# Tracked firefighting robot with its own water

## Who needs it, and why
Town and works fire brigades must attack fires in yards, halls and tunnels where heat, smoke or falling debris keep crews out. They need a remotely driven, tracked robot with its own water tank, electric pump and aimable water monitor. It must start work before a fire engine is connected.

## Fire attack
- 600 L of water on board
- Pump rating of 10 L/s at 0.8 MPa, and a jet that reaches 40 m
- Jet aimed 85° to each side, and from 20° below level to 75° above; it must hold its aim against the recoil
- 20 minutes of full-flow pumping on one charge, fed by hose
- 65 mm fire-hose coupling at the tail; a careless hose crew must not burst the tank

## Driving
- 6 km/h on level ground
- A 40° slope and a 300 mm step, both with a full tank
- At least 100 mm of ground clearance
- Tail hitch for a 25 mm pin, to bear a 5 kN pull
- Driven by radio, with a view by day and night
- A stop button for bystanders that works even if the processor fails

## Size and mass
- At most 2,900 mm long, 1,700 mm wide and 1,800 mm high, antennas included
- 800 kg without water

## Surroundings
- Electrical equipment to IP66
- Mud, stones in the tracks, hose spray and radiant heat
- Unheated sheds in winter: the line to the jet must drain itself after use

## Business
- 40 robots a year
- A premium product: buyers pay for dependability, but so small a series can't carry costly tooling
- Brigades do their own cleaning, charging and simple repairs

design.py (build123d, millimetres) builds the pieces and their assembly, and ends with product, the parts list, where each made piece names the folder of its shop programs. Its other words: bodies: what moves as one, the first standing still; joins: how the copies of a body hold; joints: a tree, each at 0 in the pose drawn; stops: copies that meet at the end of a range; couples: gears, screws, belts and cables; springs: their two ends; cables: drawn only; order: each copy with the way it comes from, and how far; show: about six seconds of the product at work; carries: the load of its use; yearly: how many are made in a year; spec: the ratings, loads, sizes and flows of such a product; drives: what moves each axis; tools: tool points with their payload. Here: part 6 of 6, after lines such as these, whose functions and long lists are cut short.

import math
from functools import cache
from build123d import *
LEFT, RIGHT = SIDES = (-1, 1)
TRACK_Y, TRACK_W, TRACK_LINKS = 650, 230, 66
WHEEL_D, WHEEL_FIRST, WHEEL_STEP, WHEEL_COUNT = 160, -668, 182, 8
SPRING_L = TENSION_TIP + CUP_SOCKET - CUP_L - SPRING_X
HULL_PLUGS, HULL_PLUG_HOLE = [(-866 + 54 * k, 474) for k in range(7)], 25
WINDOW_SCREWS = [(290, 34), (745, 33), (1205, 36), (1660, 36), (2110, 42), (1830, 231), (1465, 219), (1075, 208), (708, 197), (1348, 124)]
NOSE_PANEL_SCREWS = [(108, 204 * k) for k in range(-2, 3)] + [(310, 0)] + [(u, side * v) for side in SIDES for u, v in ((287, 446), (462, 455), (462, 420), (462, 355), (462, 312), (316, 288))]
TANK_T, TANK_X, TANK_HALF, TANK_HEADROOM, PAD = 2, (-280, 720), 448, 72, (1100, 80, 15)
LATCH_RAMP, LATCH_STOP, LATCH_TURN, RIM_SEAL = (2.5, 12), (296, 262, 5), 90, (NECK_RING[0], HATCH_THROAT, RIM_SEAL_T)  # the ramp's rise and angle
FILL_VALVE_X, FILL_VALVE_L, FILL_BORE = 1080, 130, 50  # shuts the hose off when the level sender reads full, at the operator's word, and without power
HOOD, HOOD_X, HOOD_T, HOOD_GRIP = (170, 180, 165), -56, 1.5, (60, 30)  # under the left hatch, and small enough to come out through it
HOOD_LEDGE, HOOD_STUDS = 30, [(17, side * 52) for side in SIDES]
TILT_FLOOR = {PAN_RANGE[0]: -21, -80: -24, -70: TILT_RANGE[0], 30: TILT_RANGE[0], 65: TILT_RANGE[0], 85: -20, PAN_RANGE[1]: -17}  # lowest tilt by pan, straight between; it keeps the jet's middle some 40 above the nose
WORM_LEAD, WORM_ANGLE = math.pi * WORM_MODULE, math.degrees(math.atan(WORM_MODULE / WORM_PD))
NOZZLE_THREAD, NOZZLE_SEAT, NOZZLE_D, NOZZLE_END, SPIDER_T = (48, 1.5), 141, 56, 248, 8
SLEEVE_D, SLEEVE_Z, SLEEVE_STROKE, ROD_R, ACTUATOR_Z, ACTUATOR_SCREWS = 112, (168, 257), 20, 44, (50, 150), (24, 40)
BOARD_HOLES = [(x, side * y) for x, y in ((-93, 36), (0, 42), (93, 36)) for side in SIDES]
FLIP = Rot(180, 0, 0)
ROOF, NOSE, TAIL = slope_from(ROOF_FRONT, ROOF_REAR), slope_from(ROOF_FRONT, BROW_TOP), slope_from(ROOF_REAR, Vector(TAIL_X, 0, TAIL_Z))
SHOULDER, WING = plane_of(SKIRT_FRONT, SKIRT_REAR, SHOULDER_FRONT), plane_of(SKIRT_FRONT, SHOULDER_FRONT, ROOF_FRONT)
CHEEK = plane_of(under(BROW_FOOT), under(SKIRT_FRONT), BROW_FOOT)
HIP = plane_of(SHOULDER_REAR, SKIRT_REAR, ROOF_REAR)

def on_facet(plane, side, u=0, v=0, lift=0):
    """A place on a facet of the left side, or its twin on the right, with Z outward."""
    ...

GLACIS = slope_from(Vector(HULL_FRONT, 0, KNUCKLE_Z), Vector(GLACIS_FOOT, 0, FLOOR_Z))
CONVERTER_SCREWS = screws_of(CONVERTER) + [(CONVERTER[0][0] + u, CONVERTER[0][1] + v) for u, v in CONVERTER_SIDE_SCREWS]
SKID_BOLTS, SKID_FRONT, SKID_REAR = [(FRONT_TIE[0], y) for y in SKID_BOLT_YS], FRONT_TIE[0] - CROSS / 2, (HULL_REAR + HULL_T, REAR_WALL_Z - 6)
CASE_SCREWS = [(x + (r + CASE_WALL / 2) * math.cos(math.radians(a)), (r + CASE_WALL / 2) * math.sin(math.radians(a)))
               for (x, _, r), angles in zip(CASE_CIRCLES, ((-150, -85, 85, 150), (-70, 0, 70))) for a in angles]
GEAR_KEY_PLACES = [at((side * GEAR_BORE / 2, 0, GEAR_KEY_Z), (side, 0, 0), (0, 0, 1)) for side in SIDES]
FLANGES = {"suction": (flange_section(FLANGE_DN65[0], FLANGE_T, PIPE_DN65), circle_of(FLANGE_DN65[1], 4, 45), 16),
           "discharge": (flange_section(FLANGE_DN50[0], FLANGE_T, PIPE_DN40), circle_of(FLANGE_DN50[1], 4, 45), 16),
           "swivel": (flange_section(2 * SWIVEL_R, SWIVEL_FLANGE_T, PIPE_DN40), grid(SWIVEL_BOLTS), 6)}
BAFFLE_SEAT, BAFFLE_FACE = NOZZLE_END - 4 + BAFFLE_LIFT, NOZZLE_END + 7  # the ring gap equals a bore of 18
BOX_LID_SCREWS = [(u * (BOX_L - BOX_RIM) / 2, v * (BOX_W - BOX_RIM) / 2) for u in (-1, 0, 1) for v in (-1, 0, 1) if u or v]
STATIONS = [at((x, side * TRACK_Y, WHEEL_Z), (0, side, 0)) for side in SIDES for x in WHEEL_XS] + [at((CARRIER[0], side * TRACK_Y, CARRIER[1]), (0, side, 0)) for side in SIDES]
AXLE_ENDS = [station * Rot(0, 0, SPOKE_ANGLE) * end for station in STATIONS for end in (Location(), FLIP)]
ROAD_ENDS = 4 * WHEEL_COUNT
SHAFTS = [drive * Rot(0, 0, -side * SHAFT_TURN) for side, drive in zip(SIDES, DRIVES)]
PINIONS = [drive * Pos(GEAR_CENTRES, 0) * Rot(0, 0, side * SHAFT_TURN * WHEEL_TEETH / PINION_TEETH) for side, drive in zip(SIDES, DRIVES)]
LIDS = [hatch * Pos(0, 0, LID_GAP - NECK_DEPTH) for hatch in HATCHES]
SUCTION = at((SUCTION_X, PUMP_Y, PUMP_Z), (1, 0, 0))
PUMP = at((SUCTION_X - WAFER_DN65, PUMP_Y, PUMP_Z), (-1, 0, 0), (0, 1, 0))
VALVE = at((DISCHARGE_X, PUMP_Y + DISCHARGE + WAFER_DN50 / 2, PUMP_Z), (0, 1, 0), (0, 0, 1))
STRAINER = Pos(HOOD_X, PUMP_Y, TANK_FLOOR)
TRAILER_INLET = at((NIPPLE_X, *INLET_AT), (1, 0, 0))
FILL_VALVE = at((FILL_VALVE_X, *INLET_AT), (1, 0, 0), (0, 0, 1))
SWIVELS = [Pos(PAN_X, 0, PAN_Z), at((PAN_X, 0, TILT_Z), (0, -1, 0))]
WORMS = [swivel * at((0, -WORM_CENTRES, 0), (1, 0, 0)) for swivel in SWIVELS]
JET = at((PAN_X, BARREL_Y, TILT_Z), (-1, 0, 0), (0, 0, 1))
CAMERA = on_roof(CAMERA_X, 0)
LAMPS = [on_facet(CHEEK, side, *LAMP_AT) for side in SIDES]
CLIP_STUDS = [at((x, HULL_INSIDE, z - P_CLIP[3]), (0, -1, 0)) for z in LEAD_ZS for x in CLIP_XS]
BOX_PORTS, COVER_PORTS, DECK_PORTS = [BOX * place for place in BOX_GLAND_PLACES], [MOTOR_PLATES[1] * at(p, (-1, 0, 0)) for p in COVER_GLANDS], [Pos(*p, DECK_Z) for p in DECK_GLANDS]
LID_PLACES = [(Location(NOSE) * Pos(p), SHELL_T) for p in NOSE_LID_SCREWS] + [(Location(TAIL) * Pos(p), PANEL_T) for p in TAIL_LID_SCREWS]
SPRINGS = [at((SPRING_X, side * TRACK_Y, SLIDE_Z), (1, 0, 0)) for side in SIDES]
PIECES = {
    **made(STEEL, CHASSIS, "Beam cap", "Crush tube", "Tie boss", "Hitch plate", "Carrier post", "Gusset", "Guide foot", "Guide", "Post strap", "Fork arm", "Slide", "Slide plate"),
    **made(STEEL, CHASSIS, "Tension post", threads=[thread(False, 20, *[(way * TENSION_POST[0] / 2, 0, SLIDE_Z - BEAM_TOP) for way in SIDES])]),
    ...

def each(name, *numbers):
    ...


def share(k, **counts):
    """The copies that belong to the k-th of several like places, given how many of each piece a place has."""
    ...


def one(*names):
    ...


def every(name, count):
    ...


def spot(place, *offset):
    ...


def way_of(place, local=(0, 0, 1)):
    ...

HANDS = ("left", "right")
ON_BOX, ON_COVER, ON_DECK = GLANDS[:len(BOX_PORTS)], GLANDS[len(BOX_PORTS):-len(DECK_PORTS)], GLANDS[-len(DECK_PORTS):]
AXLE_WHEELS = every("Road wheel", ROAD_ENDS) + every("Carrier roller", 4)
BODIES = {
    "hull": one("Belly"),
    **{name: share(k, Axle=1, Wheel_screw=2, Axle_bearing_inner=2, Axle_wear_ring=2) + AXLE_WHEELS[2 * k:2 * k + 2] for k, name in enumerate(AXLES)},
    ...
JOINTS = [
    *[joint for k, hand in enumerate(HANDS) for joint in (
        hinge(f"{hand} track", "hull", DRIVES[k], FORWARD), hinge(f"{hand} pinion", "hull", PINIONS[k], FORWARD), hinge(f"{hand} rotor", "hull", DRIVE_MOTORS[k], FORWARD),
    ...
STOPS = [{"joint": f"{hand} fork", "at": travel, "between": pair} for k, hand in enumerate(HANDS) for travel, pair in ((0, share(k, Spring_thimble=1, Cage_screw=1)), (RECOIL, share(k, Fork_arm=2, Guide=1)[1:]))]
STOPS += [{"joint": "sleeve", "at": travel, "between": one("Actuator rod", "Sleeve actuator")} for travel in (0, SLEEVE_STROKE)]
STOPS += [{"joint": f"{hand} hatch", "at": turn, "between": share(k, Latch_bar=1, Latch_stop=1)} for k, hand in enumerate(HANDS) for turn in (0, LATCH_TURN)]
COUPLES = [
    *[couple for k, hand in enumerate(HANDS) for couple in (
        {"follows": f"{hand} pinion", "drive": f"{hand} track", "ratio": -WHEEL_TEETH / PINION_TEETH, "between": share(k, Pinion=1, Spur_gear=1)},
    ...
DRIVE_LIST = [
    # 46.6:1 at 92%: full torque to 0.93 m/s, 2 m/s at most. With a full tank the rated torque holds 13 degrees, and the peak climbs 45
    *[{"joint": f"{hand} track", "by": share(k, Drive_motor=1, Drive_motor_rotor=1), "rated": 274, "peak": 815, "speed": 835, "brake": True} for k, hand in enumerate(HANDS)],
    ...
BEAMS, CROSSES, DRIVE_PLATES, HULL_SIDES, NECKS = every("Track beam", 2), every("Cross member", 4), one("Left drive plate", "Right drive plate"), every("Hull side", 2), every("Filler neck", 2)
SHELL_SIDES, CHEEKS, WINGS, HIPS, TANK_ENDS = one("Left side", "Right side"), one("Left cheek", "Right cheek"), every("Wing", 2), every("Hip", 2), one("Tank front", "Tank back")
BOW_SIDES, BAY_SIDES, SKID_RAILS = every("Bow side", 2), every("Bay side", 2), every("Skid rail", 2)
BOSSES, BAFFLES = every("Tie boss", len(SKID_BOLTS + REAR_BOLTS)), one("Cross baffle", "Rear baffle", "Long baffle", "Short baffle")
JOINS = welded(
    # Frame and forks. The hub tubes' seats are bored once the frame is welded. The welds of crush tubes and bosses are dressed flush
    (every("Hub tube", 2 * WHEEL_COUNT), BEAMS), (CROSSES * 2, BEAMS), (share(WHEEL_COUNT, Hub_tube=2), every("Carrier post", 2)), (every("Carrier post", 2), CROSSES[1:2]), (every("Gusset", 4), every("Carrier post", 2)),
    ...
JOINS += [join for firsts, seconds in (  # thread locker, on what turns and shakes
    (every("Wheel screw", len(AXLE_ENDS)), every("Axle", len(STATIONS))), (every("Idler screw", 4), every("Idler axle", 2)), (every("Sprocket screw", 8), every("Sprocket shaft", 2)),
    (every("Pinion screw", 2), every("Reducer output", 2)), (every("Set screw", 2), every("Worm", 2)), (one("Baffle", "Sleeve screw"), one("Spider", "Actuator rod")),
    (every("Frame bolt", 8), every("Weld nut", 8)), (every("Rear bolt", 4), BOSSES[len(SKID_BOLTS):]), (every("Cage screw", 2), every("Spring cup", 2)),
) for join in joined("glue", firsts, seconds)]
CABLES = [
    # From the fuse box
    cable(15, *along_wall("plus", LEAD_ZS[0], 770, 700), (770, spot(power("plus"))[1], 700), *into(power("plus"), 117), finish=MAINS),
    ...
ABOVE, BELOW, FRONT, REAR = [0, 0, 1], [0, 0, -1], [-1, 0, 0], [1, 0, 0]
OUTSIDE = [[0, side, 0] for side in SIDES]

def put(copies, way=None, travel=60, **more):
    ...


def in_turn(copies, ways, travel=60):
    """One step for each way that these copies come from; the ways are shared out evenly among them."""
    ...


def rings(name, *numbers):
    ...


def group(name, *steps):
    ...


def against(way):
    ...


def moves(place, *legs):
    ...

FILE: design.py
def fork_steps(k):
    out, hand = OUTSIDE[k], HANDS[k]
    bearings = rings("Idler", 2 * k + 1, 2 * k + 2)
    return [group(f"{hand} idler", put(share(k, Idler=1)), put(bearings[1], against(out), 30), put(share(k, Idler_axle=1), out, 90), put(bearings[0], out, 30),
                  *in_turn(share(k, Idler_seal=2), [out, against(out)], 15), *in_turn(share(k, Idler_wear_ring=2), [out, against(out)], 20)),
            group(f"{hand} fork", put(share(k, Slide=1)), put(share(k, Slide_plate=1), FRONT, 20), *in_turn(share(k, Fork_arm=2), [out, against(out)], 20), put([f"@{hand} idler"], FRONT, 130),
                  *in_turn(share(k, Idler_screw=2), [out, against(out)], 35)),
            # The spring is held down in a press while the cage screw goes in
            group(f"{hand} recoil unit", put(share(k, Spring_cup=1)), put(share(k, Recoil_spring=1), FRONT, 65), put(share(k, Spring_thimble=1), FRONT, 70), put(share(k, Cage_screw=1), FRONT, 365)),
            put([f"@{hand} recoil unit"], FRONT, 260), put([f"@{hand} fork"], FRONT, 370)]


def drive_steps(k):
    out, back, hand = OUTSIDE[k], OUTSIDE[1 - k], HANDS[k]
    cups, cones = share(k, Shaft_bearing_cup=2), share(k, Shaft_bearing_cone=2)
    return [group(f"{hand} output", put(share(k, Output_housing=1)), *in_turn(cups, [back, out], 40), put(cones[1:], out, 40), put(share(k, Shaft_seal=1), out, 20), put(share(k, Sprocket_shaft=1), out, 205),
                  put(share(k, Cone_spacer=1), back, 175), put(cones[:1], back, 70)),
            put([f"@{hand} output"], out, 70), put(share(k, Housing_screw=6), out, 210), *in_turn(share(k, Shaft_key=2), [SHAFTS[k] * place for place in GEAR_KEY_PLACES], 120),
            put(share(k, Spur_gear=1), back, 55), put(share(k, Tab_washer=1), back, 20), put(share(k, Shaft_nut=1), back, 20),
            group(f"{hand} gear motor", put(share(k, Gear_case=1)), put(share(k, Reducer=1, Reducer_input=1, Reducer_output=1), back, 65), put(share(k, Reducer_screw=4), out, 85),
                  put(share(k, Pinion_key=1), path=moves(PINIONS[k], (8, 0, 0), (0, 0, 70))), put(share(k, Pinion=1), out, 62), put(share(k, Pinion_washer=1), out, 20), put(share(k, Pinion_screw=1), out, 30),
                  put(share(k, Drive_motor=1, Drive_motor_rotor=1), back, 65), put(share(k, Drive_motor_screw=4), back, 40)),
            put([f"@{hand} gear motor"], path=[[0, 52 * back[1], 0], [0, 0, -320]]), put(share(k, Case_screw=len(CASE_SCREWS)), out, 35), put(share(k, Pinion_cap=1), out, 20), put(share(k, Pinion_cap_screw=4), out, 25),
            put(share(k, Sprocket=1), out, 40), put(share(k, Sprocket_screw=4), out, 40)]


def swivel_groups(k, name):
    """What is made ready on the bench for a swivel."""
    down, ahead = way_of(SWIVELS[k], (0, 0, -1)), way_of(WORMS[k])
    return [group(f"{name} housing", put(share(k, Swivel_housing=1)), put(rings("Swivel", 2 * k + 1)[0], down, 50), *[put(each("Stop pin", 5, 6), against(down), 15)] * k),
            group(f"{name} cap", put(share(k, Swivel_cap=1)), put(share(k, Spindle_seal=1), down, 15), put(share(k, Inlet_ring=1), down, 10)),
            group(f"{name} motor", put(share(k, Motor_plate=1)), put(share(k, Gear_motor=1, Gear_motor_shaft=1), ahead, 30), put(share(k, Gear_motor_screw=3), against(ahead), 25))]


def swivel_steps(k, name):
    """Once the spindle is in its housing."""
    # The set screw is only started here; it is tightened on the motor's shaft last, through the side of the motor plate
    down, ahead = way_of(SWIVELS[k], (0, 0, -1)), way_of(WORMS[k])
    return [put(share(k, Spindle_key=1), path=moves(SWIVELS[k], (6, 0, 0), (0, 0, -50))), put(share(k, Worm_wheel=1), down, 50), put(rings("Swivel", 2 * k + 2)[0], down, 25), put(share(k, Circlip=1), down, 20),
            put([f"@{name} cap"], down, 30), put(share(k, Worm=1), ahead, 115, lead=WORM_LEAD, at=spot(WORMS[k])), *in_turn(rings("Worm", 2 * k + 1, 2 * k + 2), [against(ahead), ahead], 20),
            put(share(k, Worm_cap=1), against(ahead), 10), put(share(k, Worm_cap_screw=4), against(ahead), 20), put(share(k, Set_screw=1), way_of(WORMS[k], (-1, 0, 0)), 25),
            put([f"@{name} motor"], ahead, 30), put(share(k, Motor_plate_screw=4), ahead, 25)]


def lid_steps(k):
    up, hand = way_of(LIDS[k]), HANDS[k]
    return [group(f"{hand} lid", put(share(k, Hatch_lid=1)), put(share(k, Lid_grip=1), up, 20), put(share(k, Lid_spigot=1), against(up), 20), put(share(k, Latch_bar=1), against(up), 20), put(share(k, Lid_seal=1), against(up), 20)),
            put([f"@{hand} lid"], up, 70, turn={"at": spot(LIDS[k]), "axis": up, "angle": LATCH_TURN})]


def flange_steps(k, place, kind, aside):
    """The lower bolts first, each let down beside the pipe."""
    bolts = sorted(zip(share(k, Flange_bolt=4), [Vector(way_of(place, (*p, 0))) for p in FLANGES[kind][1]]), key=lambda bolt: bolt[1].Z)
    return [put([copy], path=[way_of(place, (0, 0, 83)), [round(aside * off.X, 2), round(aside * off.Y, 2), 0], [0, 0, 700]]) for copy, off in bolts]


def to_hatch(place, lift):
    """Up inside the tank, across to the left neck, and out."""
    way = LIDS[0].position - place.position
    return [[0, 0, lift], [round(way.X, 1), round(way.Y, 1), 0], [0, 0, 700]]


def facing(plane, inward=False):
    return [way_of(on_facet(plane, side), (0, 0, -1 if inward else 1)) for side in SIDES]


ROOF_UP, ROOF_DOWN = way_of(CAMERA), way_of(CAMERA * FLIP)
AXLE_BEARINGS = rings("Axle", *range(1, len(AXLE_ENDS) + 1))

ORDER = [
    # The frame is welded in a jig
    put(BEAMS), *in_turn(every("Beam cap", 4), [FRONT, REAR] * 2, 20), *in_turn(every("Hub tube", 2 * WHEEL_COUNT), OUTSIDE, 100), put(SKID_RAILS, BELOW), put(CROSSES + every("Guide foot", 2) + every("Tension post", 2), ABOVE),
    put(every("Guide", 2) + every("Carrier post", 2) + every("Front rail", 2), ABOVE), put(every("Gusset", 4), ABOVE, 200), put(every("Post strap", 2) + share(WHEEL_COUNT, Hub_tube=2), ABOVE),
    put(DRIVE_PLATES, REAR), put(one("Tie"), BELOW, 120), put(one("Hitch tie"), REAR), put(every("Rear rail", 2) + every("Crush tube", 10), ABOVE), put(BOSSES[:len(SKID_BOLTS)], BELOW), put(BOSSES[len(SKID_BOLTS):], REAR),
    *in_turn(every("Drive rib", 2), OUTSIDE, 5), put(every("Hitch plate", 2), REAR), put(one("Hitch pin"), ABOVE, 110),
    *in_turn(every("Tube plug", 8), OUTSIDE, 20),
    # Running gear and drives
    *in_turn(AXLE_BEARINGS[1::2], AXLE_ENDS[1::2], 35), *in_turn(every("Axle", len(STATIONS)), STATIONS, 150), *in_turn(AXLE_BEARINGS[::2], STATIONS, 60),
    *in_turn(every("Hub seal", len(AXLE_ENDS)), AXLE_ENDS, 45), *in_turn(every("Axle wear ring", len(AXLE_ENDS)), AXLE_ENDS, 45),
    *[put(AXLE_WHEELS[:ROAD_ENDS][2 * WHEEL_COUNT * k + end:2 * WHEEL_COUNT * (k + 1):2], path=[[0, 52 * OUTSIDE[k ^ end][1], 0], [0, 0, -150]]) for k in range(2) for end in range(2)],
    *[step for k in range(2) for step in in_turn(share(k, Carrier_roller=2), [OUTSIDE[k], OUTSIDE[1 - k]], 70)],
    *in_turn(every("Wheel screw", len(AXLE_ENDS)), AXLE_ENDS, 40),
    put(every("Tension nut", 2), REAR, 20), put(every("Tension bolt", 2), REAR, 205),
    *fork_steps(0), *fork_steps(1), *drive_steps(0), *drive_steps(1),
    put(every("Track", 2), in_place="wound"),  # the endless track is levered over the idler, with the tension bolt backed off
    # Hull and electrics
    group("control box", put(one("Control box")), put(every("Standoff", len(BOARD_HOLES)), ABOVE, 60), *in_turn(ON_BOX, BOX_PORTS, 15), put(one("Control board"), ABOVE, 40),
          put(every("Board screw", len(BOARD_HOLES)), ABOVE, 40), put(one("Box seal"), ABOVE, 10)),
    group("hull", put(one("Belly")), put(every("Weld nut", 8), ABOVE, 20), put(one("Shelf"), ABOVE), put(each("Weld nut", 9, 10), BELOW, 20), *in_turn(HULL_SIDES, OUTSIDE, 20), *in_turn(BAY_SIDES, OUTSIDE, 20),
          *in_turn(BOW_SIDES, OUTSIDE, 20), put(one("Rear plate"), REAR, 20), put(every("Clip stud", len(CLIP_STUDS)), OUTSIDE[0], 20),
          put(every("Skid stud", 4), FRONT, 25), *in_turn(every("Outrigger", 10), OUTSIDE, 20), put(one("Battery stay"), ABOVE, 170),
          put(one("Glacis panel"), way_of(Location(GLACIS)), 30), put(every("Deck post", 2), ABOVE, 400), put(every("Deck bearer", 2), ABOVE, 140), put(every("Shelf grommet", 2), ABOVE, 20),
          put(every("Traction controller", 2), path=[[60, 0, 0], [0, 0, -220]]), put(every("Controller screw", 8), FRONT, 20), put(one("Power box", "Brake chopper", "Radio"), ABOVE, 140),
          put(every("Lead clip", len(CLIP_STUDS)), OUTSIDE[0], 20), put(every("Clip nut", len(CLIP_STUDS)), OUTSIDE[0], 20),  # round the tracks' leads, before the tank hides them
          put(["@control box"], ABOVE, 140), put(every("Unit screw", 8) + every("Floor screw", 8), BELOW, 25), put(one("Converter"), ABOVE, 160), put(every("Converter screw", len(CONVERTER_SCREWS)), OUTSIDE[0], 25),
          put(one("Radar"), FRONT, 20), put(every("Radar screw", 2), REAR, 20), put(every("Tail lamp", 2), REAR, 20), put(every("Tail lamp screw", 4), FRONT, 20)),
    put(["@hull"], ABOVE, 260), put(every("Large washer", 8), BELOW, 20), put(every("Frame bolt", 8), BELOW, 70), put(each("Large washer", 11, 12, 13, 14), REAR, 20), put(every("Rear bolt", 4), REAR, 30),
    # Tank and pump
    *[group(f"{hand} neck ring", put(share(k, Neck_ring=1)), put(share(k, Latch_stop=1), ROOF_DOWN, 10)) for k, hand in enumerate(HANDS)],
    group("outlet", put(one("Outlet pipe")), put(one("Outlet elbow"), REAR, 20), put(one("Mouth plate"), BELOW, 20), put(one("Hood wall"), FRONT, 380), put(every("Hood stud", 2), ABOVE, 20)),
    group("tank", put(one("Tank body")), put(["@outlet"], ABOVE, 760), put(TANK_ENDS[:1], FRONT, 140), put(TANK_ENDS[1:], REAR, 20), put(BAFFLES[:2], ABOVE, 760), put(BAFFLES[2:] + one("Overflow pipe"), ABOVE, 800),
          put(one("Tank top"), ROOF_UP, 20), put(NECKS + each("Port boss", 2, 3), ROOF_UP, 20), put([f"@{hand} neck ring" for hand in HANDS], ROOF_UP, 20), put(one("Port boss"), OUTSIDE[0], 20),
          *in_turn(every("Tank foot", 2), [FRONT, REAR], 20), put(one("Suction flange"), FRONT, 20), put(one("Inlet pipe"), REAR, 20), put(one("Inlet nipple"), REAR, 20),
          put(one("Inlet foot"), BELOW, 20), put(one("Fill valve", "Fill ball"), REAR, 30), put(one("Drain plug"), OUTSIDE[0], 25), put(one("Level sender", "Vent valve") + every("Rim seal", 2), ROOF_UP, 25)),
    put(every("Tank pad", 2), ABOVE, 500), put(every("Pad sleeve", 4), ABOVE, 500), put(["@tank"], ABOVE, 500), put(every("Tank bolt", 2), path=[[0, 0, 45], [0, 75, 0], [0, 0, 750]]),
    put(every("Long tank bolt", 2), path=[[0, 0, 95], [0, -60, 0], [0, 0, 700]]), put(each("Large washer", 9, 10), BELOW, 25), put(every("Lock nut", 4), BELOW, 25),
    put(each("Large washer", 15, 16), ABOVE, 130), put(every("Inlet bolt", 2), ABOVE, 130),
    group("pump set", put(one("Pump", "Impeller")), put(one("Pump inverter"), ABOVE, 20), put(every("Base screw", 4), ABOVE, 25)),  # on heat paste
    put(one("Hand valve"), ABOVE, 450), put(["@pump set"], ABOVE, 480), put(every("Pump washer", 4), BELOW, 25), put(every("Pump bolt", 4), BELOW, 25),
    *flange_steps(0, SUCTION, "suction", 0.02), put(one("Discharge valve", "Valve disc"), path=[[0, 5, 0], [0, 0, 420]]),
    # The monitor is built on its deck. The pedestal's screws are tightened once the spindle has centred the bush, and the delivery pipe's flanges are tacked in place first
    *swivel_groups(0, "pan"), *swivel_groups(1, "tilt"),
    group("nozzle", put(one("Nozzle tube")), put(one("Sleeve seal"), FRONT, 25), put(one("Nozzle ring"), REAR, 25)),
    group("barrel", put(one("Barrel")), put(each("Outlet ring", 2), OUTSIDE[1], 10), put(one("Tilt spindle"), OUTSIDE[1], 20), put(share(1, Spindle_screw=4), OUTSIDE[1], 20), put(each("Stop pin", 2), BELOW, 15),
          put(one("Spider"), FRONT, 30), put(["@nozzle"], FRONT, 25),
          put(one("Baffle"), FRONT, 115), put(one("Sleeve actuator", "Actuator rod"), ABOVE, 20), put(every("Actuator screw", 2), ABOVE, 20), put(one("Nozzle sleeve"), FRONT, 95), put(one("Sleeve screw"), FRONT, 105)),
    group("cover", put(one("Motor cover")), put(one("Cover cap"), REAR, 10), put(ON_COVER, BELOW, 15), put(every("Gland nut", len(ON_COVER)), ABOVE, 15)),
    group("head", put(["@tilt housing"]), put(["@barrel"], OUTSIDE[0], 65), *swivel_steps(1, "tilt"), put(["@cover"], REAR, 150), *in_turn(every("Cover screw", 2), [BELOW, ABOVE], 15)),
    group("neck", put(one("Swan neck")), put(one("Outlet ring"), BELOW, 10), put(one("Pan spindle"), BELOW, 20), put(every("Spindle screw", 4), BELOW, 20), put(one("Stop pin"), OUTSIDE[0], 15),
          put(["@head"], OUTSIDE[0], 30), put(share(1, Swivel_screw=4), OUTSIDE[1], 40)),
    group("delivery", put(one("Delivery pipe")), put(one("Swivel flange"), ABOVE, 20), put(one("Discharge flange"), OUTSIDE[0], 20), put(one("Drain boss"), BELOW, 20), put(one("Drain valve"), BELOW, 20)),
    group("monitor", put(one("Deck")), put(one("Pedestal") + ON_DECK, ABOVE, 20), put(one("Pedestal bush"), ABOVE, 25), put(["@pan housing"], BELOW, 20), put(every("Pedestal screw", 4), ABOVE, 35),
          put(each("Stop pin", 3, 4) + every("Collar screw", 2), ABOVE, 15), put(one("Stem plug"), FRONT, 15), put(["@neck"], ABOVE, 335), *swivel_steps(0, "pan"), put(["@delivery"], BELOW, 20), put(every("Swivel screw", 4), BELOW, 40)),
    put(["@monitor"], path=[[0, 25, 0], [0, 0, 450]]), put(every("Deck screw", 4), ABOVE, 30), *flange_steps(1, VALVE, "discharge", 1.2),
    # The shell is welded, painted and fitted out on a bench
    group("nose lid", put(one("Nose lid")), put(one("Nose panel", "Nose gasket"), way_of(Location(NOSE) * FLIP), 10), put(every("Nose panel screw", len(NOSE_PANEL_SCREWS)), way_of(Location(NOSE)), 10)),
    group("tail lid", put(one("Tail lid")), put(one("Tail gasket"), way_of(Location(TAIL) * FLIP), 10)),
    group("shell", put(one("Roof")), put(one("Nose"), FRONT, 20), *in_turn(SHELL_SIDES, OUTSIDE, 20), *in_turn(WINGS, facing(WING), 20), *in_turn(CHEEKS, facing(CHEEK), 20), *in_turn(HIPS, facing(HIP), 20), put(one("Tail wall"), REAR, 20),
          put(one("Recess liner"), BELOW, 330), put(every("Hatch rim", 2) + every("Roof doubler", 2), ROOF_DOWN, 20), *in_turn(every("Lid nut", len(LID_PLACES)), [place * FLIP for place, _ in LID_PLACES], 10), put(every("Liner nut", 6), REAR, 10),
          *in_turn(every("Lamp stud", 4), LAMPS, 20), *in_turn(every("Side panel", 2), facing(SHOULDER, True), 10), *in_turn(every("Panel screw", 2 * len(WINDOW_SCREWS)), facing(SHOULDER), 15),
          *in_turn(every("Work lamp", 2), facing(CHEEK, True), 20), *in_turn(every("Lamp nut", 4), facing(CHEEK, True), 15),
          put(one("Camera base", "Camera yoke", "Camera head") + every("Camera window", 2), ROOF_UP, 20), put(every("Rod antenna", 2) + every("Antenna stalk", 2) + every("Roof grommet", 2) + every("Roof plug", 2), ROOF_UP, 25),
          put(every("Camera screw", 4) + every("Antenna nut", 2) + every("Stalk screw", 2), ROOF_DOWN, 20), put(every("Satellite antenna", 2), ROOF_UP, 25),
          put(one("Stop button", "Key switch", "Charge socket"), REAR, 30), put(every("Switch nut", 2) + one("Socket nut"), FRONT, 30)),
    # The shell settles on the rim seals before its screws are tightened in their slots; they draw the thin skirts to the outriggers
    put(["@shell"], ABOVE, 620), *in_turn(every("Skirt screw", 10), OUTSIDE, 20), *[put(share(k, Outrigger_nut=5), path=[[0, -15 * side, 0], [0, 0, -40], [0, 100 * side, 0]]) for k, side in enumerate(SIDES)],
    put(every("Front washer", 6), FRONT, 10), put(every("Front screw", 6), FRONT, 15),
    put(one("Inlet coupling"), REAR, 40), put(one("Battery"), ABOVE, 760), put(every("Battery screw", 4), BELOW, 25), put(each("Battery screw", 5, 6), OUTSIDE[1], 110), *in_turn(every("Hull plug", 2 * len(HULL_PLUGS)), OUTSIDE, 10),
    put(one("Fuse box"), ABOVE, 220), put(share(1, Base_screw=4), ABOVE, 220),
    # The strainer goes in through the left hatch, as it comes out for cleaning
    put(one("Strainer hood"), path=to_hatch(STRAINER * Pos(HOOD[0] / 2, 0), 200)), *[put([nut], path=to_hatch(STRAINER * Pos(p), 60)) for nut, p in zip(every("Wing nut", 2), HOOD_STUDS)],
    # The leads are plugged in through the two openings, and the control box is closed over them
    put(one("Box lid"), ABOVE, 560), put(every("Box lid screw", len(BOX_LID_SCREWS)), ABOVE, 560),
    put(one("Skid plate"), BELOW, 220), put(every("Skid screw", len(SKID_BOLTS)), BELOW, 25), put(every("Skid nut", 4), REAR, 15),
    put(["@nose lid"], way_of(Location(NOSE)), 20), put(["@tail lid"], way_of(Location(TAIL)), 20), *in_turn(every("Lid screw", len(LID_PLACES)), [place for place, _ in LID_PLACES], 15), *lid_steps(0), *lid_steps(1),
]

WATER_KG, PUMP_BAR, JET_NEWTONS = 600, 8, 400
TANK_MIDDLE, JET_TIP = [sum(TANK_X) / 2, 0, 540], spot(JET, 0, 0, BAFFLE_FACE)

product = {
    "name": "Tracked firefighting robot",
    "yearly": 40,
    "pieces": PIECES,
    "bodies": BODIES,
    "joins": JOINS,
    "joints": JOINTS,
    "stops": STOPS,
    "couples": COUPLES,
    "springs": [{"copy": f"Recoil spring-{k + 1}", "from": [f"{hand} fork", spot(SPRINGS[k])], "to": ["hull", spot(SPRINGS[k], 0, 0, SPRING_L)]} for k, hand in enumerate(HANDS)],
    "drives": DRIVE_LIST,
    "tools": [{"on": "Tank body-1", "at": TANK_MIDDLE, "payload_kg": WATER_KG}, {"on": "Baffle-1", "at": JET_TIP, "payload_kg": 0.5}],  # the nozzle carries only the water in it
    "cables": CABLES,
    "order": ORDER,
    "carries": [{"on": ["Tank body-1"], "newtons": round(WATER_KG * 9.81)}],
    "show": [
        {"move": {"left track": 360, "right track": 360, "valve": 90}, "seconds": 1.6},
        {"move": {"left track": 300, "right track": 420, "camera pan": 60, "camera tilt": 30}, "seconds": 0.8},
        {"light": True, "seconds": 0.3},
        {"move": {"tilt": 60, "pan": 50, "pump": 720, "valve": 0, "fill valve": 90}, "seconds": 1.2},
        {"move": {"pan": -50, "tilt": 25, "sleeve": SLEEVE_STROKE, "camera pan": -60, "pump": 1440}, "seconds": 1.2},
        {"move": {"pan": 30, "tilt": TILT_FLOOR[30], "camera pan": 30, "pump": 2160}, "seconds": 1},
        {"move": {"pan": 0, "tilt": 0, "sleeve": 0, "camera pan": 0, "camera tilt": 0, "pump": 2520, "fill valve": 0}, "seconds": 0.6},
    ],
    "spec": {
        "grams": 800000, "size": [None, 2 * TRACK_Y + TRACK_W, None], "volts": 51.8, "watts": 17500, "ip": 66,
        "loads": [{"on": "Baffle-1", "newtons": JET_NEWTONS, "way": REAR, "at": JET_TIP}, {"on": "Hitch pin-1", "newtons": 5000, "way": REAR},
                  *[{"in": copy, "bar": PUMP_BAR} for copy in one("Delivery pipe", "Swan neck", "Barrel")]],
        "flows": [{"of": "water", "bar": PUMP_BAR, "in": spot(PUMP, 0, 0, 10), "out": spot(JET, 0, 20, NOZZLE_END), "open": {"valve": 0}, "shut": {"valve": 90}},
                  {"of": "water", "bar": PUMP_BAR, "in": spot(FILL_VALVE, 0, 0, FILL_VALVE_L / 2 + 60), "out": spot(TRAILER_INLET), "open": {"fill valve": 90}, "shut": {"fill valve": 0}}],
    },
}
